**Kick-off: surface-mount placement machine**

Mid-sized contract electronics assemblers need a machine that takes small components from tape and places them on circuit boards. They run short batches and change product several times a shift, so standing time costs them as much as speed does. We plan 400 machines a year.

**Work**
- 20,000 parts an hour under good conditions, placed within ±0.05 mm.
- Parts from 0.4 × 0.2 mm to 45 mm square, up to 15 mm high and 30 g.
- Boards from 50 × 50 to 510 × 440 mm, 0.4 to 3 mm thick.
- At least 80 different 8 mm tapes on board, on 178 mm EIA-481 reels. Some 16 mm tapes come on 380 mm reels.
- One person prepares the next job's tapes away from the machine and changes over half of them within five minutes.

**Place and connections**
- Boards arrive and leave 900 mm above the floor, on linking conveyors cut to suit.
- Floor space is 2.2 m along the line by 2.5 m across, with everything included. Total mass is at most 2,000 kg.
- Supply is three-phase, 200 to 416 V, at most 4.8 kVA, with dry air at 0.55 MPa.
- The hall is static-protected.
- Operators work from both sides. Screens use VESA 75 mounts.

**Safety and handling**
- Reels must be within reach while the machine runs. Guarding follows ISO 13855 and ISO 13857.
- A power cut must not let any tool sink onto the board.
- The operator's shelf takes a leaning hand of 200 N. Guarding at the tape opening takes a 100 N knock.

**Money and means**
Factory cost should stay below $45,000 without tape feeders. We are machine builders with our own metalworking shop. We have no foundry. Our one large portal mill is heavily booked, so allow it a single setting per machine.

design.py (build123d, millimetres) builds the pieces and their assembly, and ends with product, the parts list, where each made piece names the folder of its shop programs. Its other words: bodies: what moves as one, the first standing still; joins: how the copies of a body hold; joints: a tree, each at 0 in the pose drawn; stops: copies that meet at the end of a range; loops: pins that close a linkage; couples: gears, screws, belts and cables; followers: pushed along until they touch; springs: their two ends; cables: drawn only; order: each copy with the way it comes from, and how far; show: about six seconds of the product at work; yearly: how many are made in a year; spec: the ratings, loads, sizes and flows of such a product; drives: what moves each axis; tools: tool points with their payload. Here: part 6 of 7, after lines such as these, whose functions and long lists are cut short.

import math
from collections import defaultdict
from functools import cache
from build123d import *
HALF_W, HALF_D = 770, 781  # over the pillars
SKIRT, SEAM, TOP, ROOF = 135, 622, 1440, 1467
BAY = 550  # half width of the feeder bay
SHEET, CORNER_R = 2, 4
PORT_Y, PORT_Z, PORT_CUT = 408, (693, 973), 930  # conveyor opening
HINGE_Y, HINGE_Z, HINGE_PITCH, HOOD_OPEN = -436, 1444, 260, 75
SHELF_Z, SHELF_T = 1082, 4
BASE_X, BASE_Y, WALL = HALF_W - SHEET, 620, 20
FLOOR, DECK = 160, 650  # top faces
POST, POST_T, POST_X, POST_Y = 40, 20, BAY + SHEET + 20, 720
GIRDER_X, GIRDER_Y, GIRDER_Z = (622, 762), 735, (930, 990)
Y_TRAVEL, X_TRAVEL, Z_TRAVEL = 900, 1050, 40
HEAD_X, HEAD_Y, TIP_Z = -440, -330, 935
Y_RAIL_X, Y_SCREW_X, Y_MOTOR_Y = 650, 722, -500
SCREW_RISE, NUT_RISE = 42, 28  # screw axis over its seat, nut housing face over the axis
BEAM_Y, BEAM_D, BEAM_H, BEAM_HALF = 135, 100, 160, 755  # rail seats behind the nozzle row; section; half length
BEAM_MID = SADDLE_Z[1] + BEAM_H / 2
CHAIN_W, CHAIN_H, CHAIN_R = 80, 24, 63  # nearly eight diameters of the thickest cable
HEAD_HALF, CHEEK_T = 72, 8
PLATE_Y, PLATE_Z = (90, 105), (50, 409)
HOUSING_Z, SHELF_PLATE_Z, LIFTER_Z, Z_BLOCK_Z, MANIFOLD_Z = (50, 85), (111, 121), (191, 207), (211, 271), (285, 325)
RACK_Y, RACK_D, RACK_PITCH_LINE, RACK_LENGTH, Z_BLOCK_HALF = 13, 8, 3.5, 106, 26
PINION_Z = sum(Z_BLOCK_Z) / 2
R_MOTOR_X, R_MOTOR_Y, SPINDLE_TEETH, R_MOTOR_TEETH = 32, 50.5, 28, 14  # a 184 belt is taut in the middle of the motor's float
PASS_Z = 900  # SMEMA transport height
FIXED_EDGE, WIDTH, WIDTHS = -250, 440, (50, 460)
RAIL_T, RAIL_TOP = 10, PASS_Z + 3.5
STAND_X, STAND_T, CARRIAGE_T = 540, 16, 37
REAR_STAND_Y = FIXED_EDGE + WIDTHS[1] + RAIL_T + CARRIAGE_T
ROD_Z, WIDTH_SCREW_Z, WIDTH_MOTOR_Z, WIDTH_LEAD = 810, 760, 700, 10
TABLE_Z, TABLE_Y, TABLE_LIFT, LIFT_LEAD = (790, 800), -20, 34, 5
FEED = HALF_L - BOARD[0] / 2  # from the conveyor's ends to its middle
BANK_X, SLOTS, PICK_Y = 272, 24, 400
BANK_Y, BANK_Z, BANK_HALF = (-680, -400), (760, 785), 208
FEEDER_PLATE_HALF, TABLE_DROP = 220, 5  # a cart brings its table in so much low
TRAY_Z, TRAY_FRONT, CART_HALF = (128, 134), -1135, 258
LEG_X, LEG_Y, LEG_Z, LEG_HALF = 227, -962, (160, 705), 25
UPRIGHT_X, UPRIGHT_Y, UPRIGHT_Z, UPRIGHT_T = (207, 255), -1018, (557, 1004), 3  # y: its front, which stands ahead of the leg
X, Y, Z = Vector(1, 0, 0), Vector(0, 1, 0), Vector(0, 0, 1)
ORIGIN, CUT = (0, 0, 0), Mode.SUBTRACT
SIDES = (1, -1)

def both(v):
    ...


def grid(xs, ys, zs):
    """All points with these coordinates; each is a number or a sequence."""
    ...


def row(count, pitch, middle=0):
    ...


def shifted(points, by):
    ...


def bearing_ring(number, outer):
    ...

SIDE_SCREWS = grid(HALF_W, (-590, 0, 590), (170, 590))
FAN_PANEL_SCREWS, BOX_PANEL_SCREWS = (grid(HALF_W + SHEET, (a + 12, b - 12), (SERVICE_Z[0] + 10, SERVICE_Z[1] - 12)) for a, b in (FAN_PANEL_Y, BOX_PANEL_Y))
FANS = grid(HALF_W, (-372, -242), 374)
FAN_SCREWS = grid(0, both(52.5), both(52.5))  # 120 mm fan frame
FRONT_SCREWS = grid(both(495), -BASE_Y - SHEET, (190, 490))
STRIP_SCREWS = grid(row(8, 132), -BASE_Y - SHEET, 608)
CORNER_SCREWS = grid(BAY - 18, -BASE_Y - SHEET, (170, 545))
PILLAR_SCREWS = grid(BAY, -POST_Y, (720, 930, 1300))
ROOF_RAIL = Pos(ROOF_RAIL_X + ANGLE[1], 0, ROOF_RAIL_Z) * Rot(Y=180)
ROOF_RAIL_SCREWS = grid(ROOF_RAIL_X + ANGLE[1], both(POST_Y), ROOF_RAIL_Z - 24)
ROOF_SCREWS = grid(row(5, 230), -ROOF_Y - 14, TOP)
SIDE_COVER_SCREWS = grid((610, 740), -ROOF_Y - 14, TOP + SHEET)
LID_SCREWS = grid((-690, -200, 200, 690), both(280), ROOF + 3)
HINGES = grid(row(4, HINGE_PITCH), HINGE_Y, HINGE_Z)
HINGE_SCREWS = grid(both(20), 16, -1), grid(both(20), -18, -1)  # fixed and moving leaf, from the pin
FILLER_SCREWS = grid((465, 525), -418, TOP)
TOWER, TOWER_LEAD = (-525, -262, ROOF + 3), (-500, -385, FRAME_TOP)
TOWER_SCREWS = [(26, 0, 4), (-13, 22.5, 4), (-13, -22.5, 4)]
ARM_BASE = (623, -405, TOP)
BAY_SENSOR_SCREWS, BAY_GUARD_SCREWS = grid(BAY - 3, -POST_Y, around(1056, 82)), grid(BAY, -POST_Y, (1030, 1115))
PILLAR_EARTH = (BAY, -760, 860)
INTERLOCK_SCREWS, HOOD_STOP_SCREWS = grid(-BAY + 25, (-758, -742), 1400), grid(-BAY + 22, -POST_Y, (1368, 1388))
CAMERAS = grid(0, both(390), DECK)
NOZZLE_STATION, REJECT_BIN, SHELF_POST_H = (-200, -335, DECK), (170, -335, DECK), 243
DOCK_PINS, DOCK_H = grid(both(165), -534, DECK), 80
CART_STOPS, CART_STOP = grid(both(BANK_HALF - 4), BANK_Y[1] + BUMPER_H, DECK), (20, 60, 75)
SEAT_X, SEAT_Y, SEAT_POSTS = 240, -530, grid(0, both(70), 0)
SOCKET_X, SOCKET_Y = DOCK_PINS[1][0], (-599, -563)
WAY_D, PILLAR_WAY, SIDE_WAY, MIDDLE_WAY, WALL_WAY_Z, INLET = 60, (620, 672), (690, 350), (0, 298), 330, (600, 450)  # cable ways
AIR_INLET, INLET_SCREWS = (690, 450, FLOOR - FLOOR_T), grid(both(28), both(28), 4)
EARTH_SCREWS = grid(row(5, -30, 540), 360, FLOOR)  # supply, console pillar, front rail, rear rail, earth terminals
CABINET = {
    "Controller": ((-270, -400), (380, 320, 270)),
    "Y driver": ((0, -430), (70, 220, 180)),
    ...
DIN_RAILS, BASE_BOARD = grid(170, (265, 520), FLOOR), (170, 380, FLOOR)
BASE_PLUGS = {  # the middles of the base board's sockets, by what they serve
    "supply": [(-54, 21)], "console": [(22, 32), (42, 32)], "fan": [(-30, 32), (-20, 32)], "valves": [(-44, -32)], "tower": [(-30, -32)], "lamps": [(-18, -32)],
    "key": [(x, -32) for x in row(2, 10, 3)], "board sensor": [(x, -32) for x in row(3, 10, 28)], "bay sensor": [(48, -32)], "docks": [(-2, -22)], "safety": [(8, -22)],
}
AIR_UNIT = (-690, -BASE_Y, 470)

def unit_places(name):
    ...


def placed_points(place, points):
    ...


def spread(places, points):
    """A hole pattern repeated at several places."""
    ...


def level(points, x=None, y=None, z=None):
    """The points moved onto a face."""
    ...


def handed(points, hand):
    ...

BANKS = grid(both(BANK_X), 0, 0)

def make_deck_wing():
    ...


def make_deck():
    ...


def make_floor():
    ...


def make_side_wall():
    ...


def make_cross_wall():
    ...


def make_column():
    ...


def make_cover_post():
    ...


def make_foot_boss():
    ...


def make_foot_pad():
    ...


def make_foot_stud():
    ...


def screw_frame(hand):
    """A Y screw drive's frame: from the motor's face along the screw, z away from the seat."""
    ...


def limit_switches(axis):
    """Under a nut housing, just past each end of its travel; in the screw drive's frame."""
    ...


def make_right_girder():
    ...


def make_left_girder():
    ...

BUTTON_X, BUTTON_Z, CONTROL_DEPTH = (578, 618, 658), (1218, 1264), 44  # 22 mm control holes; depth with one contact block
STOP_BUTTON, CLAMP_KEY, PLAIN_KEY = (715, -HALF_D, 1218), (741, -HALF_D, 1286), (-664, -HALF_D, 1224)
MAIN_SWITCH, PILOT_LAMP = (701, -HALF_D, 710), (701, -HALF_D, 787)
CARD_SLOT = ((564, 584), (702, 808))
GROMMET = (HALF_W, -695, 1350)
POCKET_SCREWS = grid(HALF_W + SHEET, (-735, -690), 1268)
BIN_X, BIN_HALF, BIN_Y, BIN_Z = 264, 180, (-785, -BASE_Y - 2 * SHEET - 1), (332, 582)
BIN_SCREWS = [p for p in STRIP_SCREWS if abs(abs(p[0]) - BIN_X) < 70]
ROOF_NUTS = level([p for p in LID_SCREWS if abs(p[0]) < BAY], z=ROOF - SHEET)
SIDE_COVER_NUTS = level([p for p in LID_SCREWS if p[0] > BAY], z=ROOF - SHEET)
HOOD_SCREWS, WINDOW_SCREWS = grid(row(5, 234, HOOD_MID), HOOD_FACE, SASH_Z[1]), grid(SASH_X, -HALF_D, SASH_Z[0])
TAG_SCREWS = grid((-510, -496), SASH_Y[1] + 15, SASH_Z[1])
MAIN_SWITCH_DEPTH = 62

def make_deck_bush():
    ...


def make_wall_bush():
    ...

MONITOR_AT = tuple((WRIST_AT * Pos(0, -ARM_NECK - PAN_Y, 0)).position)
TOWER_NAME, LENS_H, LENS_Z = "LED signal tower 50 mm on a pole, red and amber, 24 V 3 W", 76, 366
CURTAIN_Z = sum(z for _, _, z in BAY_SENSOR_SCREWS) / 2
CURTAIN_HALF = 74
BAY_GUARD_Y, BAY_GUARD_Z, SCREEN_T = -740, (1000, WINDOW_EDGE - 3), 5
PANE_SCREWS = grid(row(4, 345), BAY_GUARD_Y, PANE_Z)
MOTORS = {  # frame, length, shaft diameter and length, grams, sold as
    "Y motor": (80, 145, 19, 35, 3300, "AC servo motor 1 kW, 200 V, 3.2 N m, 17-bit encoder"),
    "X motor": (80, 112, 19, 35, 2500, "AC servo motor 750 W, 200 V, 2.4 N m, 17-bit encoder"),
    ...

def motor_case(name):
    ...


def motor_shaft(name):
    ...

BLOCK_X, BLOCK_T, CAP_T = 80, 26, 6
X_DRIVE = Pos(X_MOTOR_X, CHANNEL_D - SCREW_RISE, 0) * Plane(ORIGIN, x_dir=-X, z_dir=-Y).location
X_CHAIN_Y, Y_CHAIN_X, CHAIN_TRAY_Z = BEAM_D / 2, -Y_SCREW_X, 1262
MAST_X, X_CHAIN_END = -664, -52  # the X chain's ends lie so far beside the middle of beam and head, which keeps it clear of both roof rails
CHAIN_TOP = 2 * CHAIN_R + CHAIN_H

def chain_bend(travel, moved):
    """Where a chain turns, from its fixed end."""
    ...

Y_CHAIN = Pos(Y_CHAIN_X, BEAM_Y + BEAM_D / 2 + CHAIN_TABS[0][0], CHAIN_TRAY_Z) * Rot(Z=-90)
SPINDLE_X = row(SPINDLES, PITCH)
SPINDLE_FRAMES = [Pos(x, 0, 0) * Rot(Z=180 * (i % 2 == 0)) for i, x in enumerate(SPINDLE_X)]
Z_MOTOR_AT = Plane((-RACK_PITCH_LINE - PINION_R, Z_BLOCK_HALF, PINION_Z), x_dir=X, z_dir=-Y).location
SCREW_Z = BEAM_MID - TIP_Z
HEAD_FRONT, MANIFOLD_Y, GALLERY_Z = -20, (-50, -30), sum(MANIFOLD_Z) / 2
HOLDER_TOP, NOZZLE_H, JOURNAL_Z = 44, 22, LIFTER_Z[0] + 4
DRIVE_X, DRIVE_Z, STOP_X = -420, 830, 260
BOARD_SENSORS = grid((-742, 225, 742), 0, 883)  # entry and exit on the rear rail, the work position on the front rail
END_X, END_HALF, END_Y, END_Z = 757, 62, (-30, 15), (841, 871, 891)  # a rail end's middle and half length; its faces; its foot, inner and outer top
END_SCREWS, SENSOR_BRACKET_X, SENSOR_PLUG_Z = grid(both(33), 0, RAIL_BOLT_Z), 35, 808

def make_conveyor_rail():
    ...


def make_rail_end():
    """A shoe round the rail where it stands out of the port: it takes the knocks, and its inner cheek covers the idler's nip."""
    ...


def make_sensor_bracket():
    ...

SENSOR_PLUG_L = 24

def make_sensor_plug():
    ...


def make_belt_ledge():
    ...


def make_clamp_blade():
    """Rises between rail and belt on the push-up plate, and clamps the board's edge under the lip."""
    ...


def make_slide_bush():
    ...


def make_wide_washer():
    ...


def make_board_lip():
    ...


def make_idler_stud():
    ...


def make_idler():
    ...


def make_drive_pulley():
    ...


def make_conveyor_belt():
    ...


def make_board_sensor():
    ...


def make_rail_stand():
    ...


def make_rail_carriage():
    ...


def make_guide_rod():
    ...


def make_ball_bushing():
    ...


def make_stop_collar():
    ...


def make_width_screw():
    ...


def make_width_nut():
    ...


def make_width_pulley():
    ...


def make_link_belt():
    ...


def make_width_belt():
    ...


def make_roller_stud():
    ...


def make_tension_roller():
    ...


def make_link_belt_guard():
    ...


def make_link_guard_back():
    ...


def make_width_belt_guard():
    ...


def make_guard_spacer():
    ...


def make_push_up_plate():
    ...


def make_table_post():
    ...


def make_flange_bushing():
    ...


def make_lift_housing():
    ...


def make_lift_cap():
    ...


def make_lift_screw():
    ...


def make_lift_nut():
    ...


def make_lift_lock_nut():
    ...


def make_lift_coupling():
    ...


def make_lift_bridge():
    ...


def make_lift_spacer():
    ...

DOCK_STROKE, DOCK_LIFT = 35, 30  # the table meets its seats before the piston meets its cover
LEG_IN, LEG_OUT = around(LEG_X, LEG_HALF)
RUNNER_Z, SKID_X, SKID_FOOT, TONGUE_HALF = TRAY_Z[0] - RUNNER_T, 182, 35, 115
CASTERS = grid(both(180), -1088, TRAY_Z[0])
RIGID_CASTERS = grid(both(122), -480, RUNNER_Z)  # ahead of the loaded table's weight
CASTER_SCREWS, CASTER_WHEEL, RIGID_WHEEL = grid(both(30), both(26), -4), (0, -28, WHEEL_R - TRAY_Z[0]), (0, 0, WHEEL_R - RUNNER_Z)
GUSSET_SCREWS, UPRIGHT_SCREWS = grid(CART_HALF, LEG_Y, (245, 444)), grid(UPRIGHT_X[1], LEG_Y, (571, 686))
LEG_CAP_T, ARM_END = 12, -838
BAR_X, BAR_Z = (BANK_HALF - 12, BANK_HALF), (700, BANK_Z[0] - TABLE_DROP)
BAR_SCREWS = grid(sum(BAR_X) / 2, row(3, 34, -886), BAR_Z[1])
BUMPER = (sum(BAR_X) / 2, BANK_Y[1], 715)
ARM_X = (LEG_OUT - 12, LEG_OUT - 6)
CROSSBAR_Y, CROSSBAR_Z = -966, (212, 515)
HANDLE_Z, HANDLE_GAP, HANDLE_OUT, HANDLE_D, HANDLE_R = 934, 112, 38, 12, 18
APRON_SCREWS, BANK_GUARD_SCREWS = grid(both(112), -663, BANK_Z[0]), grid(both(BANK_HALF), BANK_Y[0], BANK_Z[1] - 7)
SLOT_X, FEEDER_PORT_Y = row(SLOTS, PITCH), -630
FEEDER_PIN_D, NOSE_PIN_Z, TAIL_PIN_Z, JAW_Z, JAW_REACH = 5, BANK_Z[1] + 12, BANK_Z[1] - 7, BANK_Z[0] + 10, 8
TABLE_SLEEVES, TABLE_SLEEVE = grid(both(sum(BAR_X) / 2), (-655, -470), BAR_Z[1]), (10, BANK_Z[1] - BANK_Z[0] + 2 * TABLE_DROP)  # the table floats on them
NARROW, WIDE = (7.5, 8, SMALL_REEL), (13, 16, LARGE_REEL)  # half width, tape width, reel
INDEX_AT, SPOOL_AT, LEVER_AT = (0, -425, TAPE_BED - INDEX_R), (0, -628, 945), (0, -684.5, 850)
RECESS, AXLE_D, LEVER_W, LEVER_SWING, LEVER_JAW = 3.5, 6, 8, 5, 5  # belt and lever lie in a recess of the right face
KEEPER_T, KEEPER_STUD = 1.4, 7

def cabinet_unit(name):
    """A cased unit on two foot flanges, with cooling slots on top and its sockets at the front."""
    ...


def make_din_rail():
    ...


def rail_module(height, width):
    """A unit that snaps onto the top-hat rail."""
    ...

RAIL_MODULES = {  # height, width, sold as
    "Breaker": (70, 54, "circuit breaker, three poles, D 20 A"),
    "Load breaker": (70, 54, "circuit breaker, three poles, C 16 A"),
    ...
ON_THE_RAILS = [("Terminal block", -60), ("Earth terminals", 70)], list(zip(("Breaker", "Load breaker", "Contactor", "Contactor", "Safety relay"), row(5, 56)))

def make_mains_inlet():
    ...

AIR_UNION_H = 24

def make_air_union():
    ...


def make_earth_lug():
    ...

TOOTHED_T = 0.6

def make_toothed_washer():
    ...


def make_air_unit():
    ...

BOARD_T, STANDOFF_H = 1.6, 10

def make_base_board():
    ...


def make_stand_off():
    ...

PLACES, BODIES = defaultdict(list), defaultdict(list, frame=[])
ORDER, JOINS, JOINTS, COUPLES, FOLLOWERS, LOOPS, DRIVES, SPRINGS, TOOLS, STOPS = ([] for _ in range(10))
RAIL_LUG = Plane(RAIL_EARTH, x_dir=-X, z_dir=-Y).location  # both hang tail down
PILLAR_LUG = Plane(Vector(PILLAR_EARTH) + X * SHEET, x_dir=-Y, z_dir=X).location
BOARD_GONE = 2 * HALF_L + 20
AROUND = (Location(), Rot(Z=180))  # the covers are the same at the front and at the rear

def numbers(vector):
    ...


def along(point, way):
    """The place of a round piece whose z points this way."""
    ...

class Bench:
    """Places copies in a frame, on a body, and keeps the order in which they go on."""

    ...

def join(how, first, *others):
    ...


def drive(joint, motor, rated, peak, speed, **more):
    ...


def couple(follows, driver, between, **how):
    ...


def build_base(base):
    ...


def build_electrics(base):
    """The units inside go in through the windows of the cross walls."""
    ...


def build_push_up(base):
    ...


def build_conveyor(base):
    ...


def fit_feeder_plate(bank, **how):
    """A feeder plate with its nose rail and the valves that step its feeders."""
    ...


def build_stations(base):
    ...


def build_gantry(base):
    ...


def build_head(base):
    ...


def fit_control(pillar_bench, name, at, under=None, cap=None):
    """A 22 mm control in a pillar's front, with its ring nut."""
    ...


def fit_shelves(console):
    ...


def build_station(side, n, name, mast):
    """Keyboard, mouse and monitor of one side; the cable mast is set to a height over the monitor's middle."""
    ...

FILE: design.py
def build_covers(base):
    frame = base.aside()
    bars = [frame.put("Cross bar")]
    rails = [frame.at(side).put("Roof rail", ROOF_RAIL, -Z) for side in AROUND]
    bars.append(frame.at(AROUND[1]).put("Cross bar"))
    for bar in bars:
        join("weld", bar, *rails)
    base.fit(frame, "roof frame")
    for side, front in zip(map(base.at, AROUND), (True, False)):
        side.screw(6, 10, ROOF_RAIL_SCREWS, X)
        side.put("Right side panel" if front else "Left side panel", way=X)
        side.screw(5, 10, SIDE_SCREWS, X, button=True)
        side.put("Front panel", way=-Y, travel=300)
        side.put("Bay strip", path=[-Y * 20, -Z * 20, -Y * 300])
        shared = [] if front else BIN_SCREWS
        shelves = [] if front else side.each("Bin shelf", grid(both(BIN_X), 0, 0), -Y, 200)
        side.screw(5, 10, FRONT_SCREWS + [p for p in STRIP_SCREWS if p not in shared] + shifted(shared, -Y * SHEET), -Y, black=True)
        if shelves:
            for tape_bin, shelf in zip(side.each("Tape bin", grid(both(BIN_X), 0, 0), path=[Z * 12, -Y * 300]), shelves):
                join("rests", tape_bin, shelf)
        for hand, name in zip(SIDES, ("Right", "Left")):
            side.put(f"{name} corner cover", way=-Y, travel=200)
            side.screw(5, 10, handed(CORNER_SCREWS, hand), -Y, button=True)

        console, plain = side.aside(), side.aside()
        sheet = console.put("Front console pillar" if front else "Rear console pillar")
        for x, colour in zip(BUTTON_X, ("Green", "Red", "Amber")):
            fit_control(console, f"{colour} button", (x, -HALF_D, BUTTON_Z[0]))
            fit_control(console, "White button", (x, -HALF_D, BUTTON_Z[1]))
        fit_control(console, "Stop button", STOP_BUTTON, under="Stop plate")
        fit_control(console, "Clamp switch", CLAMP_KEY)
        join("snap", console.put("Grommet", along(GROMMET, X), X, 20), sheet)
        fit_shelves(console)
        if front:
            fit_control(console, "Main switch", MAIN_SWITCH, cap="Main switch knob").put("Main switch block", way=-Z, travel=30)
            console.screw(5, 12, [PILLAR_EARTH], -X, button=True)
            console.earth(PILLAR_LUG).nuts(5, [ORIGIN], Z)
            console.clinch(sheet, level(POCKET_SCREWS, x=BASE_X), -X)
            join("snap", console.put("Pilot lamp", along(PILOT_LAMP, -Y), -Y, 20), sheet)
            join("glue", console.put("Lamp plate", PILOT_LAMP, -Y, 20), sheet)
            join("snap", console.put("Card reader", Pos(sum(CARD_SLOT[0]) / 2, -HALF_D, sum(CARD_SLOT[1]) / 2) * Rot(X=90), -Y, 40), sheet)
            console.put("Pendant pocket", way=X, travel=30)
            console.screw(4, 6, POCKET_SCREWS, X, button=True)
        plain.clinch(plain.put("Plain pillar"), level(INTERLOCK_SCREWS, x=-BAY - SHEET), -X)
        fit_control(plain, "Clamp switch", PLAIN_KEY)
        plain.put("Hood switch", (-BAY, 0, 0), X, 40)
        plain.screw(4, 30, INTERLOCK_SCREWS, X)
        for hand, name, group in zip(SIDES, ("Right", "Left"), (console, plain)):
            side.fit(group, "pillar", -Y, 500)
            if front:
                side.put(f"{name} bay filler", path=[Z * 60, -X * hand * 60, -Y * 150])
                side.put("Bay sensor", Pos(hand * BAY, -POST_Y, CURTAIN_Z) * Rot(Z=90 + 90 * hand), -X * hand, 40)
                side.screw(3, 10, handed(BAY_SENSOR_SCREWS, hand), -X * hand, button=True)
            side.screw(5, 12, shifted(handed(PILLAR_SCREWS[:2], hand), -X * hand * SHEET * front) + handed(PILLAR_SCREWS[2:], hand), -X * hand, button=True, path=[-X * hand * 20, -Y * 200])
        side.put("Hood stop", way=X, travel=40)
        side.screw(4, 30, HOOD_STOP_SCREWS, X)

    rear, guard = base.at(AROUND[1]), base.aside(AROUND[1])
    guard.put("Bay guard")
    guard.put("Bay pane", way=-Y, travel=20)
    guard.screw(4, 12, shifted(PANE_SCREWS, -Y * SCREEN_T), -Y, black=True)
    guard.nuts(4, shifted(PANE_SCREWS, Y * SHEET), Y)
    rear.fit(guard, "bay guard", path=[Z * 100, -Y * 250])
    for hand in SIDES:
        rear.screw(5, 12, shifted(handed(BAY_GUARD_SCREWS, hand), -X * hand * SHEET), -X * hand, button=True, path=[-X * hand * 40, Y * 20, Z * 500])

    fans = base.aside()
    fans.put("Fan panel")
    fans.each("Fan", FANS, -X, 50)
    fans.each("Fan guard", shifted(FANS, (SHEET, 0, 0)), X, 20)
    fans.screw(4, 12, shifted(spread(FANS, FAN_SCREWS), (SHEET + 2, 0, 0)), X, black=True)
    base.fit(fans, "fan panel", X, 100)
    box = base.aside()
    join("weld", box.put("Box panel"), box.put("Side box", Plane((HALF_W + SHEET, 0, 0), x_dir=Y, z_dir=X).location, X, 40))  # TIG tacks
    base.fit(box, "side box", X, 100)
    base.screw(5, 12, FAN_PANEL_SCREWS + BOX_PANEL_SCREWS, X, button=True)

    roof = base.aside()
    roof.clinch(roof.put("Roof"), ROOF_NUTS, -Z)
    base.fit(roof, "roof", travel=150)
    for side in map(base.at, AROUND):
        side.screw(4, 8, ROOF_SCREWS, Z, button=True)
        cover = side.aside()
        cover.clinch(cover.put("Side cover"), SIDE_COVER_NUTS, -Z)
        side.fit(cover, "side cover", X)
        side.screw(4, 10, SIDE_COVER_SCREWS + [(x, -y, z) for x, y, z in SIDE_COVER_SCREWS], Z, button=True)
    base.put("Lid")
    base.screw(4, 8, LID_SCREWS, Z, button=True)
    tower = base.at(Pos(TOWER))
    tower.step([tower.copy("Tower pole"), tower.copy("Amber lens", (0, 0, LENS_Z)), tower.copy("Red lens", (0, 0, LENS_Z + LENS_H))])
    tower.screw(4, 16, TOWER_SCREWS, Z, button=True)
    tower.nuts(4, level(TOWER_SCREWS, z=-3 - SHEET), -Z, path=[-Z * 70, X * 200, -Y * 700])
    join("snap", base.put("Lead bush", TOWER_LEAD, travel=30), bars[0])

    for n, (side, name, bar) in enumerate(zip(map(base.at, AROUND), ("front hood", "rear hood"), bars), 1):
        side.put("Hood filler", way=-Y, travel=400)
        side.screw(4, 8, FILLER_SCREWS, Z, button=True)
        hood = side.aside(body=name)
        hood.put("Hood")
        hood.put("Window", way=-Z, travel=60)
        hood.put("Window frame", way=Y, travel=100)
        hood.screw(4, 12, HOOD_SCREWS, -Y, black=True)
        hood.screw(4, 10, WINDOW_SCREWS, -Y, button=True)
        hood.put("Hood tag", way=Y, travel=30)
        hood.screw(4, 20, TAG_SCREWS, Y, button=True)
        hood.put("Hood strip", way=-Z, travel=30)
        for at in HINGES:
            leaves = hood.step([hood.copy("Hinge moving leaf", at), hood.copy("Hinge fixed leaf", at, "frame")], Z, 30)
            hood.screw(4, 10, shifted(HINGE_SCREWS[1], at), Z, button=True)
        side.fit(hood, "hood", -Y, 400)
        side.screw(4, 10, spread(HINGES, HINGE_SCREWS[0]), Z, button=True)
        side.joint(name, "hinge", (0, HINGE_Y, HINGE_Z), -X, range=[0, HOOD_OPEN], holds_by=leaves)
        STOPS.append({"joint": name, "at": 0, "between": [f"Hood-{n}", f"Hood stop-{n}"]})
        STOPS.append({"joint": name, "at": HOOD_OPEN, "between": [leaves[0], bar]})
        build_station(side, n, name.replace("hood", "monitor"), 24 if n == 1 else 76)


def fit_feeder(table, plate, k, colour, reel_name):
    """A feeder with its reel, in slot k of a cart's table."""
    wide, unit, name = reel_name == "Large reel", table.aside(Pos(SLOT_X[k], 0, 0)), table.body.replace("table", f"feeder {k + 1}")
    half, _, (_, *hub) = WIDE if wide else NARROW

    def part(kind, *place):
        return unit.copy(f"Wide {kind.lower()}" if wide else kind, *place)

    body, cylinder, arm, band, guide = map(part, ("Feeder", "Index cylinder", "Reel arm", "Take-up belt", "Tape guide"))
    wheel, take_up, lever = part("Index wheel", INDEX_AT, name), part("Spool", SPOOL_AT, f"{name} spool"), unit.copy(f"{colour} lever", body=f"{name} lever")
    unit.step([body, cylinder, arm, band, guide, wheel, take_up, lever])
    join("rests", unit.step([unit.copy(reel_name, (0, *hub)), *([unit.copy("Large tape", (0, *hub))] if wide else [])], X, 30)[0], arm)
    unit.put("Reel keeper", along((half - KEEPER_T, *hub), X), X, 20)
    table.fit(unit, "feeder", path=[-Y * (JAW_REACH + 4), Z * 420])
    join("clamp", body, plate)  # by its lever's jaw
    face = X * (half - RECESS / 2)
    unit.joint(name, "hinge", INDEX_AT, -X)
    unit.joint(f"{name} spool", "hinge", SPOOL_AT, -X)
    unit.joint(f"{name} lever", "hinge", Vector(LEVER_AT) + face, -X, range=[0, LEVER_SWING], holds_by=[lever, body])
    STOPS.extend({"joint": f"{name} lever", "at": end, "between": [lever, body]} for end in (0, LEVER_SWING))
    couple(f"{name} spool", name, (take_up, wheel), belt=band)
    drive(name, (body, wheel), 0.44, 0.44, 120)  # 22 N from the 8 mm cylinder on the ratchet, a tooth in 60 ms


def build_cart(base, x, name, pins, feeders, unused=()):
    bank = base.at(Pos(x, 0, 0), name)
    cart, frame = bank.aside(), bank.aside()
    tray = cart.put("Cart tray")
    for s, hand in zip(SIDES, ("Right", "Left")):  # MIG fillets
        join("weld", cart.put(f"{hand} cart runner", way=-Z), tray, cart.put("Cart skid", (s * SKID_X, 0, 0), -Z))
    join("weld", tray, *cart.each("Cart gusset", grid((LEG_OUT, -CART_HALF), 0, 0)))
    bars = [frame.put("Jack bar", (0, CROSSBAR_Y, CROSSBAR_Z[0]))]
    join("weld", bars[0], frame.put("Jack boss", (0, CROSSBAR_Y, CROSSBAR_Z[0]), -Z, 30))
    legs = [frame.put("Cart leg", Pos(s * LEG_X, LEG_Y, 0) * turn, X * s) for s, turn in zip(SIDES, AROUND)]
    bars.append(frame.put("Cart crossbar", (0, CROSSBAR_Y, CROSSBAR_Z[1]), -Y))
    for s, leg in zip(SIDES, legs):
        arm = frame.put("Cart arm", (ARM_X[0] if s > 0 else -ARM_X[1], 0, 0), Y)
        cap = frame.put("Leg cap", Pos(0, 0, LEG_Z[1] + LEG_CAP_T / 2) * Rot(Y=90 - 90 * s))
        join("weld", leg, *bars, arm, cap)
        join("weld", arm, cap)
    for s, leg in zip(SIDES, legs):
        join("crimp", leg, *frame.each("Rivet nut", [along(p, X * s) for p in level(GUSSET_SCREWS + UPRIGHT_SCREWS, x=s * LEG_OUT)], X * s, 25))
    frame.put("Jack screw", (0, CROSSBAR_Y, TRAY_Z[1]), -Z)
    casters = [(at, "Caster", CASTER_WHEEL, 10) for at in CASTERS] + [(at, "Rigid", RIGID_WHEEL, 16) for at in RIGID_CASTERS]
    for i, (at, kind, hub, length) in enumerate(casters, 1):
        caster, wheel = cart.at(Pos(at)), f"{name} wheel {i}"
        caster.step([caster.copy(f"{kind} fork"), caster.copy(f"{kind} wheel", hub, wheel)], -Z)
        caster.screw(6, length, CASTER_SCREWS, -Z, button=True)
        caster.joint(wheel, "hinge", hub, X)
    cart.fit(frame, "cart frame", travel=400)
    for s, hand in zip(SIDES, ("Right", "Left")):
        post = bank.aside()
        join("weld", post.put(f"{hand} cart upright"), post.put("Cart handle", (s * sum(UPRIGHT_X) / 2, UPRIGHT_Y, HANDLE_Z), -Y))
        cart.fit(post, "cart upright", -Y, 120)
        cart.screw(8, 20, handed(GUSSET_SCREWS + UPRIGHT_SCREWS, s), X * s, black=True)
        bar = cart.put("Table bar", (s * sum(BAR_X) / 2, 0, 0), travel=60)
        cart.screw(6, 50, handed(BAR_SCREWS, s), Z)
        bumper = cart.put("Bumper", along(handed([BUMPER], s)[0], Y), Y, 20)
    table = cart.at(body=name.replace("cart", "table"))
    plate = fit_feeder_plate(table)
    cart.each("Table sleeve", TABLE_SLEEVES, travel=50)
    cart.screw(6, 50, shifted(TABLE_SLEEVES, Z * (TABLE_SLEEVE[1] + 3)), Z)
    table.put("Cart apron", way=-Z, travel=120)
    table.screw(4, 8, shifted(APRON_SCREWS, (0, 0, -SHEET)), -Z, button=True, path=[-Z * 200, Y * 400])
    for k, lever, reel_name in feeders:
        fit_feeder(table, plate, k, lever, reel_name)
    for k in unused:
        join("clamp", table.put("Dummy feeder", (SLOT_X[k], 0, 0), path=[-Y * (JAW_REACH + 4), Z * 420]), plate)
    bank.fit(cart, "cart", -Y, 500, aside={f"Dock pin-{i}": [0, 0, -DOCK_LIFT] for i in pins})
    bank.joint(table.body, "slide", (0, SEAT_Y, sum(BANK_Z) / 2), Z, range=[-TABLE_DROP, 0])
    FOLLOWERS.append({"joint": table.body, "between": [plate, *(f"Dock pin-{i}" for i in pins)], "toward": -1})
    STOPS.extend({"joint": table.body, "at": end, "between": [plate, stop]} for end, stop in ((-TABLE_DROP, bar), (0, f"Bank seat-{pins[0]}")))
    STOPS.append({"joint": name, "at": 0, "between": [bumper, f"Cart stop-{pins[0]}"]})
    base.joint(name, "slide", (x, -600, BAR_Z[0]), -Y, range=[0, 450], comes_out=True, after={f"dock {i}": -DOCK_LIFT for i in pins})


BEAM_FRAME, HEAD_FRAME = Pos(0, HEAD_Y + BEAM_Y, BEAM_MID), Pos(HEAD_X, HEAD_Y, TIP_Z)
X_CHAIN = BEAM_FRAME * Pos(X_CHAIN_END, X_CHAIN_Y, BEAM_H / 2)
machine = Bench()
for stage in (build_base, build_push_up, build_electrics, build_conveyor, build_stations, build_gantry, build_head, build_covers):
    stage(machine)
build_cart(machine, -BANK_X, "left cart", (1, 2), [(k, "Black", "Large reel") for k in range(1, 10, 2)] + [(k, "Green", "White reel") for k in range(15, SLOTS)], range(11, 15))
build_cart(machine, BANK_X, "right cart", (3, 4), [(k, "Blue", "White reel" if k in (0, 1, 2, 9, 15, 16) else "Cream reel") for k in range(SLOTS)])
machine.put("Workpiece", (-FEED, FIXED_EDGE + WIDTH / 2, PASS_Z), -X, 600, "workpiece")
machine.joint("board", "slide", (0, FIXED_EDGE + WIDTH / 2, PASS_Z), X, "workpiece", range=[0, BOARD_GONE], comes_out=True)


# Mains, three-phase 200 to 416 V, 4.8 kVA: gland and terminal box > main switch > 20 A breaker > transformer > 16 A breaker.
# Earth: supply, console pillar, both conveyor rails and the earth terminals, each to a screw of its own in the floor; from the terminals a lead to
#   the transformer's frame and star point, each driver, the power supply and the controller; from its driver to each motor by a core of its cable.
# 200 V, 14 A from the 16 A breaker: controller and power supply directly; through both contactors to the drivers:
#   Y drivers (21 A peak each) > Y motors; X driver (15 A peak) > X motor, through the Y chain;
#   multi-axis driver (5 A peak an axis) > belt, width and lift motors and the lift's brake. Each of these cables also carries its encoder's pairs.
#   Through both chains, two cables of 15 phase cores and two of five encoder pairs > the head board's two plugs > eight Z and two R motors at 48 V.
#   Y limit switches > controller; X limit switches > spare cores of the X motor's cable > X driver.
# 24 V, 10 A from the power supply: safety relay, the part cameras' lights, and the terminal block, where the controller's RS-485 joins it. From there:
#   base board > buttons, keys, pilot lamp, board sensors, light curtain sender, tower, fans, valve island, and the four dock switches in series;
#   four bank sockets > feeder valves; through both chains, head board > eight ejectors with their vacuum sensors, and the mark camera's light.
# The controller feeds and reads the three cameras through their own cables; the mark camera's passes both chains.
# 12 V, 5 A from the power supply: both monitors. 5 V USB from the controller: keyboards, mice, card reader.
# Stop circuit, two channels: stop buttons, hood switches, light curtain receiver and both carts' loop contacts > safety relay >
#   at once the drivers' safe stop inputs, which brake at peak torque, and the dump valve; 0.2 s later the coils of both contactors.
# Air, 0.55 MPa: union > air unit > head manifold (through both chains; it stays on, so that no part drops) and dump valve > valve island >
#   board stop, shutter, dock cylinders (twin tube); the island's open ports > bank sockets > feeder valves > a port in the plate under each feeder.
CABLES, LANES, TRUNK_Z = [], defaultdict(int), 450
BIGHT_Y = -50  # the rear rail's leads turn here; they roll half its travel, and end short of the link belt's guard
LINE_PITCH, LINES_ABREAST = 8.8, 4  # in the chains; from the head they run in two layers, which stay clear of the chain mast
# The lines rise side by side between cover post and chain mast, sweep round behind the mast, and run straight into the Y chain's end bracket
RISE_X, SWEEP_Y, SWEEP_ENTRY = (MAST_X + 55, MAST_X + 35), BEAM_D + 38, 36
TWIN = (("#b02020 rubber", 2), ("black rubber", -2))  # loose leads, 24 V and 0 V: colour and offset
POWER, SIGNAL, OUTSIDE, AIR, EARTH = "black rubber", "#2c2e32 rubber", "#cfcfc4 rubber", "#2a6fc0 plastic", "#7aa820 rubber"


def on(body, points, frame=Location()):
    return [(body, Vector(p)) for p in placed_points(frame, points)]


def cable(d, finish, corners):
    """A cable through corners, rounded to four diameters; a corner is a point of the frame or (body, point)."""
    corners = [c if isinstance(c[0], str) else ("frame", Vector(c)) for c in corners]
    corners = [c for c, last in zip(corners, [None, *corners]) if last is None or (c[1] - last[1]).length > 1]
    through, last = [], len(corners) - 2
    for i, ((first, a), (second, b)) in enumerate(zip(corners, corners[1:])):
        way, reach = (b - a).normalized(), min(4 * d, 0.48 * (b - a).length)
        through += [[first, numbers(a + way * reach * (i > 0)), numbers(way)], [second, numbers(b - way * reach * (i < last)), numbers(way)]]
    CABLES.append({"d": d, "finish": finish, "through": through})


def lane(way):
    """The next free place in a cable way."""
    LANES[way] += 1
    return [(u, v) for v in (0, 11, -11) for u in (5.5, -5.5, 16.5, -16.5)][(LANES[way] - 1) % 12]


def socket(name, k=0):
    """The last corners of a cable that comes down to a unit on the floor; k is its copy, or the use of a board's socket."""
    LANES[name, k] += 1
    n = LANES[name, k] - 1
    if name in RAIL_MODULES:
        (height, width, _), pitch = RAIL_MODULES[name], 5 if name == "Safety relay" else 14
        at = [Vector(rail) + X * x for rail, modules in zip(DIN_RAILS, ON_THE_RAILS) for module, x in modules if module == name][k]
        terminals = grid(row(width // pitch, pitch), both(32), height - 25)
        return shifted([terminals[n % len(terminals)]], at)
    if name == "Base board":
        return shifted([(*BASE_PLUGS[k][n % len(BASE_PLUGS[k])], STANDOFF_H + BOARD_T)], BASE_BOARD)
    (x, y, _), (width, depth, height) = unit_places(name)[k], CABINET[name][1]
    if name == "Transformer":
        return [(x + 60 * (n - 2), y, FLOOR + height)]
    columns = max(width // 45, 1)
    x += row(columns, 40, 22 * (width < 150))[n % columns]
    face, z = y - depth / 2 + 22, FLOOR + height * (0.7, 0.35)[n // columns % 2] + 10 * (n // (2 * columns) % 3 - 1) * (height > 100)
    return [(x, face - 45 - 9 * (n // columns % 4), z), (x, face, z)]


def trunk(start, end):
    """Across the base over its units, at a level of its own."""
    LANES["trunk"] += 1
    z, (x0, y0, _), (x1, y1, _) = TRUNK_Z + 5 * (LANES["trunk"] % 9), start[-1], end[0]
    return [*start, (x0, y0, z), *([(x1, y0, z)] if min(abs(x1 - x0), abs(y1 - y0)) > 70 else []), (x1, y1, z), *end]


def link(d, finish, source, target):
    cable(d, finish, trunk(socket(*source)[::-1], socket(*target)))


def down_deck(start, way, target, z=DECK + 45):
    """From above the deck through the nearest hole of a kind."""
    x, y, _ = start[-1]
    hole = (math.copysign(way[0], x), math.copysign(way[1], y))
    u, v = lane((round(hole[0]), hole[1]))
    return [*start, (x, y, z), *trunk([(hole[0] + u, hole[1] + v, z)], target)]


def down_pillar(start, target):
    """From inside a pillar down past the girder's end, through the deck and the cross wall."""
    x, y, z = start[-1]
    sx, sy = math.copysign(1, x), math.copysign(1, y)
    u, v = lane((sx, sy))
    x, inner, front, low = sx * PILLAR_WAY[0] + u, sy * POST_Y + v, sy * (GIRDER_Y + 22) + v, sy * PILLAR_WAY[1] + v
    jog = [(x, inner, z), (x, inner, 1160), (x, front, 1110)] if z > 1190 else [(x, front, z)] if z > GIRDER_Z[0] else [(x, low, z)]
    riser = [(x, front, 880), (x, low, 760)] if z > GIRDER_Z[0] else []
    return [*start, *jog, *riser, *trunk([(x, low, WALL_WAY_Z + sy * v), (x, sy * 540, WALL_WAY_Z + sy * v)], target)]


def lug_lead(place, length=20):
    """The first corners of a lead, out of an earth lug's barrel."""
    return placed_points(place, grid(0, (18, 18 + length), TOOTHED_T + 3.5))


def floor_earth(k):
    return lug_lead(Pos(EARTH_SCREWS[k]), 16)[::-1]


def beside_chute(bank, start, high, target):
    """From under a docked table, between cart guide and stop, to the nearest way down; start is in the bank's frame."""
    s = math.copysign(1, start[0][0])
    outer = s * bank > 0
    way = [(s * 200, -432), (s * 262, -425)] if outer else [(s * 200, -440), (s * 226, -410), (s * 226, -325)]
    return down_deck([(bank + x, y, DECK + high) for x, y in start + way], SIDE_WAY if outer else MIDDLE_WAY, target, DECK + high)


def air_way(k):
    """From a port of the air unit through the cross wall."""
    x, y, z, low = 10 * (k - 1) - PILLAR_WAY[0], AIR_UNIT[1] - 85 - 12 * k, AIR_UNIT[2] + 50 - 15 * k, WALL_WAY_Z - 21
    return [(AIR_UNIT[0] + 30, y, z), (x, y, z), (x, y, low), (x, -520, low)]


def wire_supply():
    x, y, z = MAIN_SWITCH
    inlet, drivers = [(*INLET, FLOOR + 36)], (["Y driver"], ["Y driver", 1], ["X driver"], ["Multi-axis driver"])
    for dz, target in ((-5, inlet), (5, socket("Breaker"))):
        cable(10, POWER, down_pillar([(x, y + MAIN_SWITCH_DEPTH, z + 2 * dz), (x, y + 110, z + 8 * dz + 20)], target))
    cable(5, EARTH, [(INLET[0], INLET[1] - 20, FLOOR + 20), (INLET[0], INLET[1] - 45, FLOOR + 20), *floor_earth(0)])
    tail = lug_lead(PILLAR_LUG, 16)
    cable(4, EARTH, down_pillar(tail + level(tail[1:], x=POST_X + 36), floor_earth(1)))
    cable(5, EARTH, trunk(socket("Earth terminals"), floor_earth(4)))
    for target in (["Transformer"], ["Power supply"], ["Controller"], *drivers):
        link(4, EARTH, ["Earth terminals"], target)
    link(10, POWER, ["Breaker"], ["Transformer"])
    link(10, POWER, ["Transformer"], ["Load breaker"])
    for target in (["Contactor"], ["Controller"], ["Power supply"]):
        link(8, POWER, ["Load breaker"], target)
    link(8, POWER, ["Contactor"], ["Contactor", 1])
    for target in drivers:
        link(8, POWER, ["Contactor", 1], target)
        link(5, SIGNAL, ["Controller"], target)
        link(4, SIGNAL, ["Safety relay"], target)
    for target in (["Terminal block"], ["Safety relay"]):
        link(5, POWER, ["Power supply"], target)
    link(6, POWER, ["Terminal block"], ["Base board", "supply"])
    for source, target in ((["Safety relay"], ["Contactor"]), (["Safety relay"], ["Contactor", 1]), (["Safety relay"], ["Dump valve"]), (["Controller"], ["Terminal block"]),
                           (["Base board", "valves"], ["Valve island"]), (["Safety relay"], ["Base board", "safety"]), (["Terminal block"], ["Base board", "docks"])):
        link(4, SIGNAL, source, target)
    for x, y, z in FANS:
        plug = socket("Base board", "fan")
        for colour, u in TWIN:
            cable(2, colour, trunk([(x - 38, y + u, z + 20), (x - 90, y + u, z + 20)], shifted(plug, X * u / 2)))
    cable(8, AIR, trunk(air_way(0), shifted([AIR_INLET], Z * AIR_UNION_H)))
    cable(8, AIR, trunk(air_way(1), socket("Dump valve")))
    link(8, AIR, ["Dump valve"], ["Valve island"])


def wire_covers():
    for side, monitor in zip(AROUND, ("front monitor", "rear monitor")):
        def at(*points):
            return placed_points(side, points)

        def behind(x, y, z):
            if abs(x - POST_X) < POST / 2:  # in front of a post, the leads leave at the side
                return at((x + 8, y + CONTROL_DEPTH - 8, z), (x + 24, y + CONTROL_DEPTH - 8, z), (x + 24, y + CONTROL_DEPTH + 22, z))
            return at((x, y + CONTROL_DEPTH, z), (x, y + CONTROL_DEPTH + 22, z))

        chain = [behind(*CLAMP_KEY), *(behind(BUTTON_X[x], -HALF_D, BUTTON_Z[z]) for x, z in ((2, 1), (1, 1), (0, 1), (0, 0), (1, 0), (2, 0)))]
        for one, following in zip(chain, chain[1:]):  # the console's loom loops from contact block to contact block
            cable(3, SIGNAL, shifted(one, Z * 3) + shifted(following[::-1], Z * -3))
        plug = socket("Base board", "console")
        cable(6, SIGNAL, down_pillar(shifted(chain[-1], Z * 3), plug))
        cable(3, SIGNAL, down_pillar(shifted(chain[0], Z * -3), plug))
        cable(5, SIGNAL, down_pillar(behind(*STOP_BUTTON), socket("Safety relay")))
        plug = socket("Base board", "key")
        for colour, u in TWIN:
            cable(2, colour, down_pillar(shifted(behind(*PLAIN_KEY), Z * u), shifted(plug, X * u / 2)))
        cable(4, SIGNAL, down_pillar(at((12 - BAY, -750, 1350), (12 - BAY, -750, 1325), (12 - BAY, -700, 1325), (-650, -700, 1325)), socket("Safety relay")))
        (x, y, z), (gx, gy, gz) = MONITOR_AT, GROMMET
        for d, shift, target in ((7, 4, "Controller"), (5, -4, "Power supply")):
            plug, flank = x - 57 + 2 * shift, ARM_BASE[0] + 48 + shift  # a slack bight hangs from the plugs to the turret's flank
            bight = on(f"{monitor} pan", [(plug, y + 7, z - 118), (plug, y + 7, TOP + 24 + shift), (plug, y + 70, TOP + 24 + shift)], side)
            bight += on(f"{monitor} swivel", [(ARM_BASE[0], ARM_BASE[1] - 58, TOP + 40 + shift), (flank, ARM_BASE[1] - 58, TOP + 30 + shift)], side)
            loop = at((gx - 40, y + 40, TOP + 22 + shift), (gx + 50 + shift, y - 10 + shift, TOP + 22 + shift), (gx + 85 + 2 * shift, gy + 40, TOP - 30), (gx + 55, gy, gz + shift), (gx - 70, gy, gz + shift))
            cable(d, OUTSIDE, bight + down_pillar(loop, socket(target)))
        for lead, shift in (([(790, -787, SHELF_Z + 12), (790, -762, SHELF_Z + 12)], 0), ([(940, -824, SHELF_Z + 5), (962, -800, SHELF_Z + 5), (900, -772, SHELF_Z + 2), (800, -762, SHELF_Z - 10)], 4)):
            hanging = [(HALF_W + 6 + shift, -755, SHELF_Z - 70), (HALF_W + 6 + shift, -755, 770), (HALF_W + 6 + shift, -560, 765), (HALF_W + 6 + shift, 10 - PORT_Y, PORT_Z[0] + 12), (HALF_W - 40, 25 - PORT_Y, PORT_Z[0] + 12)]
            cable(4, OUTSIDE, down_deck(at(*lead, *hanging), SIDE_WAY, socket("Controller"), PORT_Z[0] + 12))
    for s in SIDES:
        low = CURTAIN_Z - CURTAIN_HALF + 10
        lead = handed([(BAY - 12, 9 - POST_Y, low), (BAY - 12, -680, low), (POST_X, -680, low), (POST_X, -680, 880)], s)
        cable(3, SIGNAL, down_pillar(lead, socket("Safety relay") if s > 0 else socket("Base board", "bay sensor")))
    x, y, z = PILOT_LAMP
    for colour, u in TWIN:
        cable(2, colour, down_pillar([(x, y + 8, z + u), (x, y + 80, z + u)], shifted(socket("Base board", "lamps"), X * u / 2)))
    x, z = (sum(span) / 2 for span in CARD_SLOT)
    cable(3, SIGNAL, down_pillar([(x, 24 - HALF_D, z), (x, 34 - HALF_D, z), (x + 90, 34 - HALF_D, z)], socket("Controller")))
    (x, y, z), (hx, hy, _) = TOWER, TOWER_LEAD
    cable(7, POWER, down_pillar([(x + 12, y, z + 50), (x + 45, y - 40, z + 50), (hx, hy, z + 20), (hx, hy, 1384), (-640, hy, 1384), (-640, -660, 1384)], socket("Base board", "tower")))

def wire_deck():
    for k, s in enumerate(SIDES):
        end, z = Y_MOTOR_Y - MOTORS["Y motor"][1], GIRDER_Z[1] + SCREW_RISE
        cable(10, POWER, down_pillar([(s * Y_SCREW_X, end, z), (s * Y_SCREW_X, -GIRDER_Y - 15, z)], socket("Y driver", k)))
    motor, y = MOTORS["Conveyor motor"][1], FIXED_EDGE - RAIL_T
    cable(6, POWER, down_deck([(DRIVE_X, y - motor + 12, DRIVE_Z - 19)], SIDE_WAY, socket("Multi-axis driver"), DECK + CART_STOP[2] + 20))
    cable(4, EARTH, down_deck(lug_lead(Pos(0, FIXED_EDGE, 0) * RAIL_LUG), SIDE_WAY, floor_earth(2)))
    tail = lug_lead(Pos(0, FIXED_EDGE + WIDTH, 0) * AROUND[1] * RAIL_LUG, 100)
    loop = level(tail[1:], y=BIGHT_Y)
    cable(4, EARTH, on("rear rail", tail + loop) + down_deck(level(loop, z=DECK + 58) + level(loop, y=335, z=DECK + 58), SIDE_WAY, floor_earth(3), DECK + 58))
    for k, (x, y, z) in enumerate(placed_points(screw_frame(1), limit_switches("Y"))):
        run = x - 25 - 4 * k
        cable(3, SIGNAL, down_pillar([(x - 5, y, z + 3), (run, y, z + 3), (run, -GIRDER_Y - 15, z + 3)], socket("Controller")))
    y = FIXED_EDGE + WIDTH + RAIL_T + motor
    slack = on("rear rail", [(-DRIVE_X, y, DRIVE_Z), (-DRIVE_X, y + 30, DRIVE_Z), (-DRIVE_X, y + 30, DRIVE_Z - 60), (-DRIVE_X, BIGHT_Y, DRIVE_Z - 60)])
    cable(6, POWER, slack + down_deck([(-DRIVE_X, BIGHT_Y, DECK + 45), (-DRIVE_X, 345, DECK + 45)], SIDE_WAY, socket("Multi-axis driver")))
    y = REAR_STAND_Y - motor
    cable(6, POWER, down_deck([(STAND_X, y, WIDTH_MOTOR_Z), (STAND_X, y - 30, WIDTH_MOTOR_Z), (STAND_X + 90, y - 30, WIDTH_MOTOR_Z)], SIDE_WAY, socket("Multi-axis driver"), WIDTH_MOTOR_Z))
    cable(7, POWER, trunk([(0, TABLE_Y - 30, DECK - 100), (0, TABLE_Y - 70, DECK - 100)], socket("Multi-axis driver")))
    x, _, z = BOARD_SENSORS[1]
    lead = [(x, FIXED_EDGE + 10, z - 6), (x, FIXED_EDGE + 10, z - 35), (0.97 * x, FIXED_EDGE - 64, z - 35)]
    cable(3, OUTSIDE, down_deck(lead, MIDDLE_WAY, socket("Base board", "board sensor")))
    (x, _, z), rail, plug, run = BOARD_SENSORS[2], FIXED_EDGE + WIDTH, END_X - SENSOR_BRACKET_X, STAND_X + 65
    for s in SIDES:  # a pigtail from each end sensor to its plug, and from there a loop that follows the rear rail
        tail, low = rail + SENSOR_PLUG_L, SENSOR_PLUG_Z
        pigtail = [(x - 11, rail - 11, z), (x - 45, rail - 14, z + 8), (x - 72, rail - 20, z - 8), (x - 82, rail - 20, low), (x - 70, tail - 6, low), (plug - 4, tail - 6, low)]
        cable(3, OUTSIDE, on("rear rail", handed(pigtail, s)))
        slack = on("rear rail", handed([(plug, tail, low), (plug, tail + 25, low), (run, tail + 25, low - 40), (run, BIGHT_Y, low - 40)], s))
        cable(3, SIGNAL, slack + down_deck(handed([(run, BIGHT_Y, DECK + 25), (run, 320, DECK + 25)], s), SIDE_WAY, socket("Base board", "board sensor"), DECK + 25))
    for _, y, z in CAMERAS:
        for d, finish, x, target in ((6, SIGNAL, -8, "Controller"), (5, POWER, 8, "Power supply")):
            cable(d, finish, down_deck([(x, y - math.copysign(out, y), z + 90) for out in (28, 55)], MIDDLE_WAY, socket(target)))
    x, y, z = NOZZLE_STATION
    shutter = [(x + 28, y - 38, z + SHELF_POST_H + 4), (x + 120, y - 38, z + SHELF_POST_H + 4), (x + 120, y + 20, z + SHELF_POST_H + 4), (x + 155, y + 20, z + 120)]
    stop = [(STOP_X, FIXED_EDGE + 11, 825), (STOP_X, FIXED_EDGE + 11, 760)]
    for lead in (shutter, stop):
        cable(4, AIR, down_deck(lead, MIDDLE_WAY, socket("Valve island")))
    for bank, _, _ in BANKS:
        for x, y, _ in DOCK_PINS:
            for d, finish, high, target in ((6, AIR, 36, "Valve island"), (3, SIGNAL, 42, "Terminal block")):
                cable(d, finish, beside_chute(bank, [(x + math.copysign(20, x), y + 26), (x + math.copysign(20, x), -470)], high, socket(target)))
        y = sum(SOCKET_Y) / 2
        for d, finish, high, target in ((8, AIR, 20, "Valve island"), (6, SIGNAL, 28, "Terminal block"), (4, SIGNAL, 34, "Safety relay")):
            cable(d, finish, beside_chute(bank, [(SOCKET_X + 14, y), (BANK_HALF - 5, y), (BANK_HALF - 5, -470)], high, socket(target)))
            if target != "Safety relay":
                x, z = -bank - SOCKET_X, DECK + high
                lead = [(x, -SOCKET_Y[1], z), (x, 500, z), (x - 62, 460, z), (x - 62, 380 if bank > 0 else 340, z)]
                cable(d, finish, down_deck(lead, SIDE_WAY if bank > 0 else MIDDLE_WAY, socket(target), z))


def through_chain(frame, travel, moved, u, bodies, entry=-10):
    """From a chain's moving end, `entry` inside its mouth, round its bend to its fixed end."""
    bend, low, high = chain_bend(travel, moved), CHAIN_H / 2, CHAIN_TOP - CHAIN_H / 2
    turn = [(bend + CHAIN_R * math.sin(a) * 1.06, u, CHAIN_TOP / 2 + CHAIN_R * math.cos(a) * 1.06) for a in map(math.radians, (22.5, 67.5, 112.5, 157.5))]
    return on(bodies[0], [(moved + entry, u, high)], frame) + on(bodies[1], [*turn, (-10, u, low)], frame)


def wire_gantry():
    def head(*points):
        return on("head", points, HEAD_FRAME)

    top, chain_y, board_y = BEAM_H / 2 + CHAIN_H / 2, BEAM_Y + X_CHAIN_Y, PLATE_Y[0] - STANDOFF_H - BOARD_T
    chain_z, mouth = SCREW_Z + BEAM_H / 2 + CHAIN_TOP - CHAIN_H / 2, (HEAD_HALF + CHEEK_T + 5, sum(MANIFOLD_Y) / 2, GALLERY_Z)
    over = PLATE_Z[1] + 8

    def from_plug(x, z):
        return [(x, board_y, z), (x, board_y - 40, z), (x - 20, board_y - 50, over)]

    lines = [(d, finish, from_plug(x, z), socket("Multi-axis driver")) for z in (381, 336) for d, finish, x in ((8, POWER, -4), (7, SIGNAL, 8))]
    lines += [
        (6, POWER, from_plug(-54, 379), socket("Terminal block")),
        (6, SIGNAL, [(-6, HEAD_FRONT - 36, 120), (-6, -104, 120), (-6, -104, over), (-6, 10, over)], socket("Controller")),
        (8, AIR, [mouth, (mouth[0] + 35, *mouth[1:]), (mouth[0] + 35, mouth[1], over)], air_way(2)[::-1]),
        (8, POWER, None, socket("X driver")),
    ]
    for k, (u, (d, finish, lead, target)) in enumerate(zip(row(len(lines), LINE_PITCH), lines)):
        if lead is None:
            start = on("beam", [(700, -22, 40), (700, -22, top), (700, BEAM_D, top), (RISE_X[0], BEAM_D, top)], BEAM_FRAME)
        else:
            layer, place = divmod(k, LINES_ABREAST)
            side, drop = X_CHAIN_END - 39 - LINE_PITCH * (place + layer), LINE_PITCH * layer
            ramp = shifted([(side, 50, over), (side, PLATE_Y[0], over), (side, BEAM_Y - 10, chain_z)], (Y / 2 - Z) * drop)
            start = head(*lead, *ramp, (side, chain_y + u, chain_z - drop))
            start += through_chain(X_CHAIN, X_TRAVEL, HEAD_X, u, ("head", "beam")) + on("beam", [(RISE_X[0], X_CHAIN_Y + u, top)], BEAM_FRAME)
        high, behind = CHAIN_TRAY_Z + CHAIN_TOP - CHAIN_H / 2 - BEAM_MID, SWEEP_Y + u
        start += on("beam", [(RISE_X[1], behind, high), (Y_CHAIN_X - u, behind, high)], BEAM_FRAME) + through_chain(Y_CHAIN, Y_TRAVEL, -HEAD_Y, -u, ("beam", "frame"), SWEEP_ENTRY)
        cable(d, finish, start + down_pillar([(Y_CHAIN_X - u, POST_Y - u / 4, CHAIN_TRAY_Z + CHAIN_H / 2)], target))

    for k, (x, y, z) in enumerate(limit_switches("X")):  # along the channel, over the bearing block's foot, to the motor's plug
        low, over = z + 3 + 3.5 * k, 9 + 3.5 * k
        lead = [(x, y - 5, low), (x, -37, low), (BLOCK_X + 34, -37, low), (BLOCK_X + 34, -34, over), (19, -34, over), (19, -46, over + 10), (-60, -46, over + 10), (-60, -40, over + 10)]
        cable(3, SIGNAL, on("beam", lead, BEAM_FRAME * X_DRIVE))
    for n, (x, frame) in enumerate(zip(SPINDLE_X, SPINDLE_FRAMES), 1):
        mx, my, _ = (frame * Z_MOTOR_AT).position
        y, back = MANIFOLD_Y[0] - 14, Z_BLOCK_HALF + MOTORS["Z motor"][1]
        cable(4, AIR, head((x, y, GALLERY_Z + 56), (x, y, GALLERY_Z + 95), (x, 0, GALLERY_Z + 95), (x, 0, Z_BLOCK_Z[1] + 50)) + on(f"z{n}", [(x, 0, JOURNAL_Z + 20)], HEAD_FRAME))
        cable(2.5, SIGNAL, head((x + 5, y + 11, GALLERY_Z + 22), (x + 5, y + 11, 350), (x + 5, board_y, 350)))
        if my < 0:
            cable(4, POWER, head((mx, -back, PINION_Z), (mx, -back - 16, PINION_Z), (mx, -back - 16, 385), (mx, board_y, 385)))
        else:
            cable(4, POWER, head((mx, back - 34, PINION_Z + 12), (mx, back - 34, 330), (mx, board_y, 330)))
    for s in SIDES:
        z = SHELF_PLATE_Z[1] + 45
        cable(5, POWER, head((s * (R_MOTOR_X + 20), R_MOTOR_Y, z), (s * (HEAD_HALF + 22), R_MOTOR_Y, z), (s * (HEAD_HALF + 22), R_MOTOR_Y, 372), (s * 45, R_MOTOR_Y, 372), (s * 45, board_y, 372)))
    cable(4, POWER, head((6, HEAD_FRONT - 36, 120), (6, -104, 120), (6, -104, 392), (55, 30, 392), (55, 50, 363), (55, board_y, 363)))  # the mark camera's light


for harness in (wire_supply, wire_covers, wire_deck, wire_gantry):
    harness()

if __name__ == "__main__":
    assembly = Compound(children=[
        *[at * make_floor() for at in PLACES["Floor"]],  # Floor
        *[at * make_foot_boss() for at in PLACES["Foot boss"]],  # Foot boss
        *[at * make_cross_wall() for at in PLACES["Cross wall"]],  # Cross wall
        *[at * make_side_wall() for at in PLACES["Side wall"]],  # Side wall
        *[at * make_deck() for at in PLACES["Deck"]],  # Deck
        *[at * make_deck_wing() for at in PLACES["Deck wing"]],  # Deck wing
        *[at * make_column() for at in PLACES["Column"]],  # Column
        *[at * make_right_girder() for at in PLACES["Right girder"]],  # Right girder
        *[at * make_left_girder() for at in PLACES["Left girder"]],  # Left girder
        *[at * make_cover_post() for at in PLACES["Cover post"]],  # Cover post
        *[at * make_foot_pad() for at in PLACES["Foot pad"]],  # Foot pad
        *[at * make_foot_stud() for at in PLACES["Foot stud"]],  # Foot stud
        *[at * make_lift_housing() for at in PLACES["Lift housing"]],  # Lift housing
        *[at * bearing_ring("7001", False) for at in PLACES["Bearing 7001 inner"]],  # Bearing 7001 inner
        *[at * bearing_ring("7001", True) for at in PLACES["Bearing 7001 outer"]],  # Bearing 7001 outer
        *[at * make_lift_cap() for at in PLACES["Lift cap"]],  # Lift cap
        *[at * make_lift_screw() for at in PLACES["Lift screw"]],  # Lift screw
        *[at * make_lift_nut() for at in PLACES["Lift nut"]],  # Lift nut
        *[at * make_lift_bridge() for at in PLACES["Lift bridge"]],  # Lift bridge
        *[at * make_lift_lock_nut() for at in PLACES["Lift lock nut"]],  # Lift lock nut
        *[at * motor_case("Lift motor") for at in PLACES["Lift motor"]],  # Lift motor
        *[at * motor_shaft("Lift motor") for at in PLACES["Lift motor shaft"]],  # Lift motor shaft
        *[at * make_lift_coupling() for at in PLACES["Lift coupling"]],  # Lift coupling
        *[at * make_flange_bushing() for at in PLACES["Flange bushing"]],  # Flange bushing
        *[at * make_table_post() for at in PLACES["Table post"]],  # Table post
        *[at * make_stop_collar() for at in PLACES["Stop collar"]],  # Stop collar
        *[at * make_lift_spacer() for at in PLACES["Lift spacer"]],  # Lift spacer
        *[at * make_push_up_plate() for at in PLACES["Push-up plate"]],  # Push-up plate
        *[at * make_din_rail() for at in PLACES["DIN rail"]],  # DIN rail
        *[at * rail_module(*RAIL_MODULES["Terminal block"][:2]) for at in PLACES["Terminal block"]],  # Terminal block
        *[at * rail_module(*RAIL_MODULES["Earth terminals"][:2]) for at in PLACES["Earth terminals"]],  # Earth terminals
        *[at * rail_module(*RAIL_MODULES["Breaker"][:2]) for at in PLACES["Breaker"]],  # Breaker
        *[at * rail_module(*RAIL_MODULES["Load breaker"][:2]) for at in PLACES["Load breaker"]],  # Load breaker
        *[at * rail_module(*RAIL_MODULES["Contactor"][:2]) for at in PLACES["Contactor"]],  # Contactor
        *[at * rail_module(*RAIL_MODULES["Safety relay"][:2]) for at in PLACES["Safety relay"]],  # Safety relay
        *[at * make_stand_off() for at in PLACES["Stand-off"]],  # Stand-off
        *[at * make_base_board() for at in PLACES["Base board"]],  # Base board
        *[at * cabinet_unit("Controller") for at in PLACES["Controller"]],  # Controller
        *[at * cabinet_unit("Y driver") for at in PLACES["Y driver"]],  # Y driver
        *[at * cabinet_unit("X driver") for at in PLACES["X driver"]],  # X driver
        *[at * cabinet_unit("Multi-axis driver") for at in PLACES["Multi-axis driver"]],  # Multi-axis driver
        *[at * cabinet_unit("Transformer") for at in PLACES["Transformer"]],  # Transformer
        *[at * cabinet_unit("Power supply") for at in PLACES["Power supply"]],  # Power supply
        *[at * cabinet_unit("Dump valve") for at in PLACES["Dump valve"]],  # Dump valve
        *[at * cabinet_unit("Valve island") for at in PLACES["Valve island"]],  # Valve island
        *[at * make_mains_inlet() for at in PLACES["Mains inlet"]],  # Mains inlet
        *[at * make_toothed_washer() for at in PLACES["Toothed washer"]],  # Toothed washer
        *[at * make_earth_lug() for at in PLACES["Earth lug"]],  # Earth lug
        *[at * make_air_union() for at in PLACES["Air union"]],  # Air union
        *[at * make_deck_bush() for at in PLACES["Deck bush"]],  # Deck bush
        *[at * make_wall_bush() for at in PLACES["Wall bush"]],  # Wall bush
        *[at * make_air_unit() for at in PLACES["Air unit"]],  # Air unit
        *[at * make_rail_stand() for at in PLACES["Rail stand"]],  # Rail stand
        *[at * bearing_ring("608", False) for at in PLACES["Bearing 608 inner"]],  # Bearing 608 inner
        *[at * bearing_ring("608", True) for at in PLACES["Bearing 608 outer"]],  # Bearing 608 outer
        *[at * make_rail_carriage() for at in PLACES["Rail carriage"]],  # Rail carriage
        *[at * make_ball_bushing() for at in PLACES["Ball bushing"]],  # Ball bushing
        *[at * make_width_screw() for at in PLACES["Width screw"]],  # Width screw
        *[at * make_width_nut() for at in PLACES["Width nut"]],  # Width nut
        *[at * make_guide_rod() for at in PLACES["Guide rod"]],  # Guide rod
        *[at * make_width_pulley() for at in PLACES["Width pulley"]],  # Width pulley
        *[at * motor_case("Conveyor motor") for at in PLACES["Conveyor motor"]],  # Conveyor motor
        *[at * motor_shaft("Conveyor motor") for at in PLACES["Conveyor motor shaft"]],  # Conveyor motor shaft
        *[at * make_roller_stud() for at in PLACES["Roller stud"]],  # Roller stud
        *[at * make_tension_roller() for at in PLACES["Tension roller"]],  # Tension roller
        *[at * make_link_belt() for at in PLACES["Link belt"]],  # Link belt
        *[at * make_width_belt() for at in PLACES["Width belt"]],  # Width belt
        *[at * make_guard_spacer() for at in PLACES["Guard spacer"]],  # Guard spacer
        *[at * make_link_belt_guard() for at in PLACES["Link belt guard"]],  # Link belt guard
        *[at * make_width_belt_guard() for at in PLACES["Width belt guard"]],  # Width belt guard
        *[at * make_link_guard_back() for at in PLACES["Link guard back"]],  # Link guard back
        *[at * make_conveyor_rail() for at in PLACES["Conveyor rail"]],  # Conveyor rail
        *[at * make_slide_bush() for at in PLACES["Slide bush"]],  # Slide bush
        *[at * make_clamp_blade() for at in PLACES["Clamp blade"]],  # Clamp blade
        *[at * make_wide_washer() for at in PLACES["Wide washer"]],  # Wide washer
        *[at * make_belt_ledge() for at in PLACES["Belt ledge"]],  # Belt ledge
        *[at * make_board_lip() for at in PLACES["Board lip"]],  # Board lip
        *[at * make_drive_pulley() for at in PLACES["Drive pulley"]],  # Drive pulley
        *[at * make_idler_stud() for at in PLACES["Idler stud"]],  # Idler stud
        *[at * make_idler() for at in PLACES["Idler"]],  # Idler
        *[at * make_conveyor_belt() for at in PLACES["Conveyor belt"]],  # Conveyor belt
        *[at * make_board_sensor() for at in PLACES["Board sensor"]],  # Board sensor
        *[at * make_rail_end() for at in PLACES["Rail end"]],  # Rail end
        *[at * make_sensor_bracket() for at in PLACES["Sensor bracket"]],  # Sensor bracket
        *[at * make_sensor_plug() for at in PLACES["Sensor plug"]],  # Sensor plug
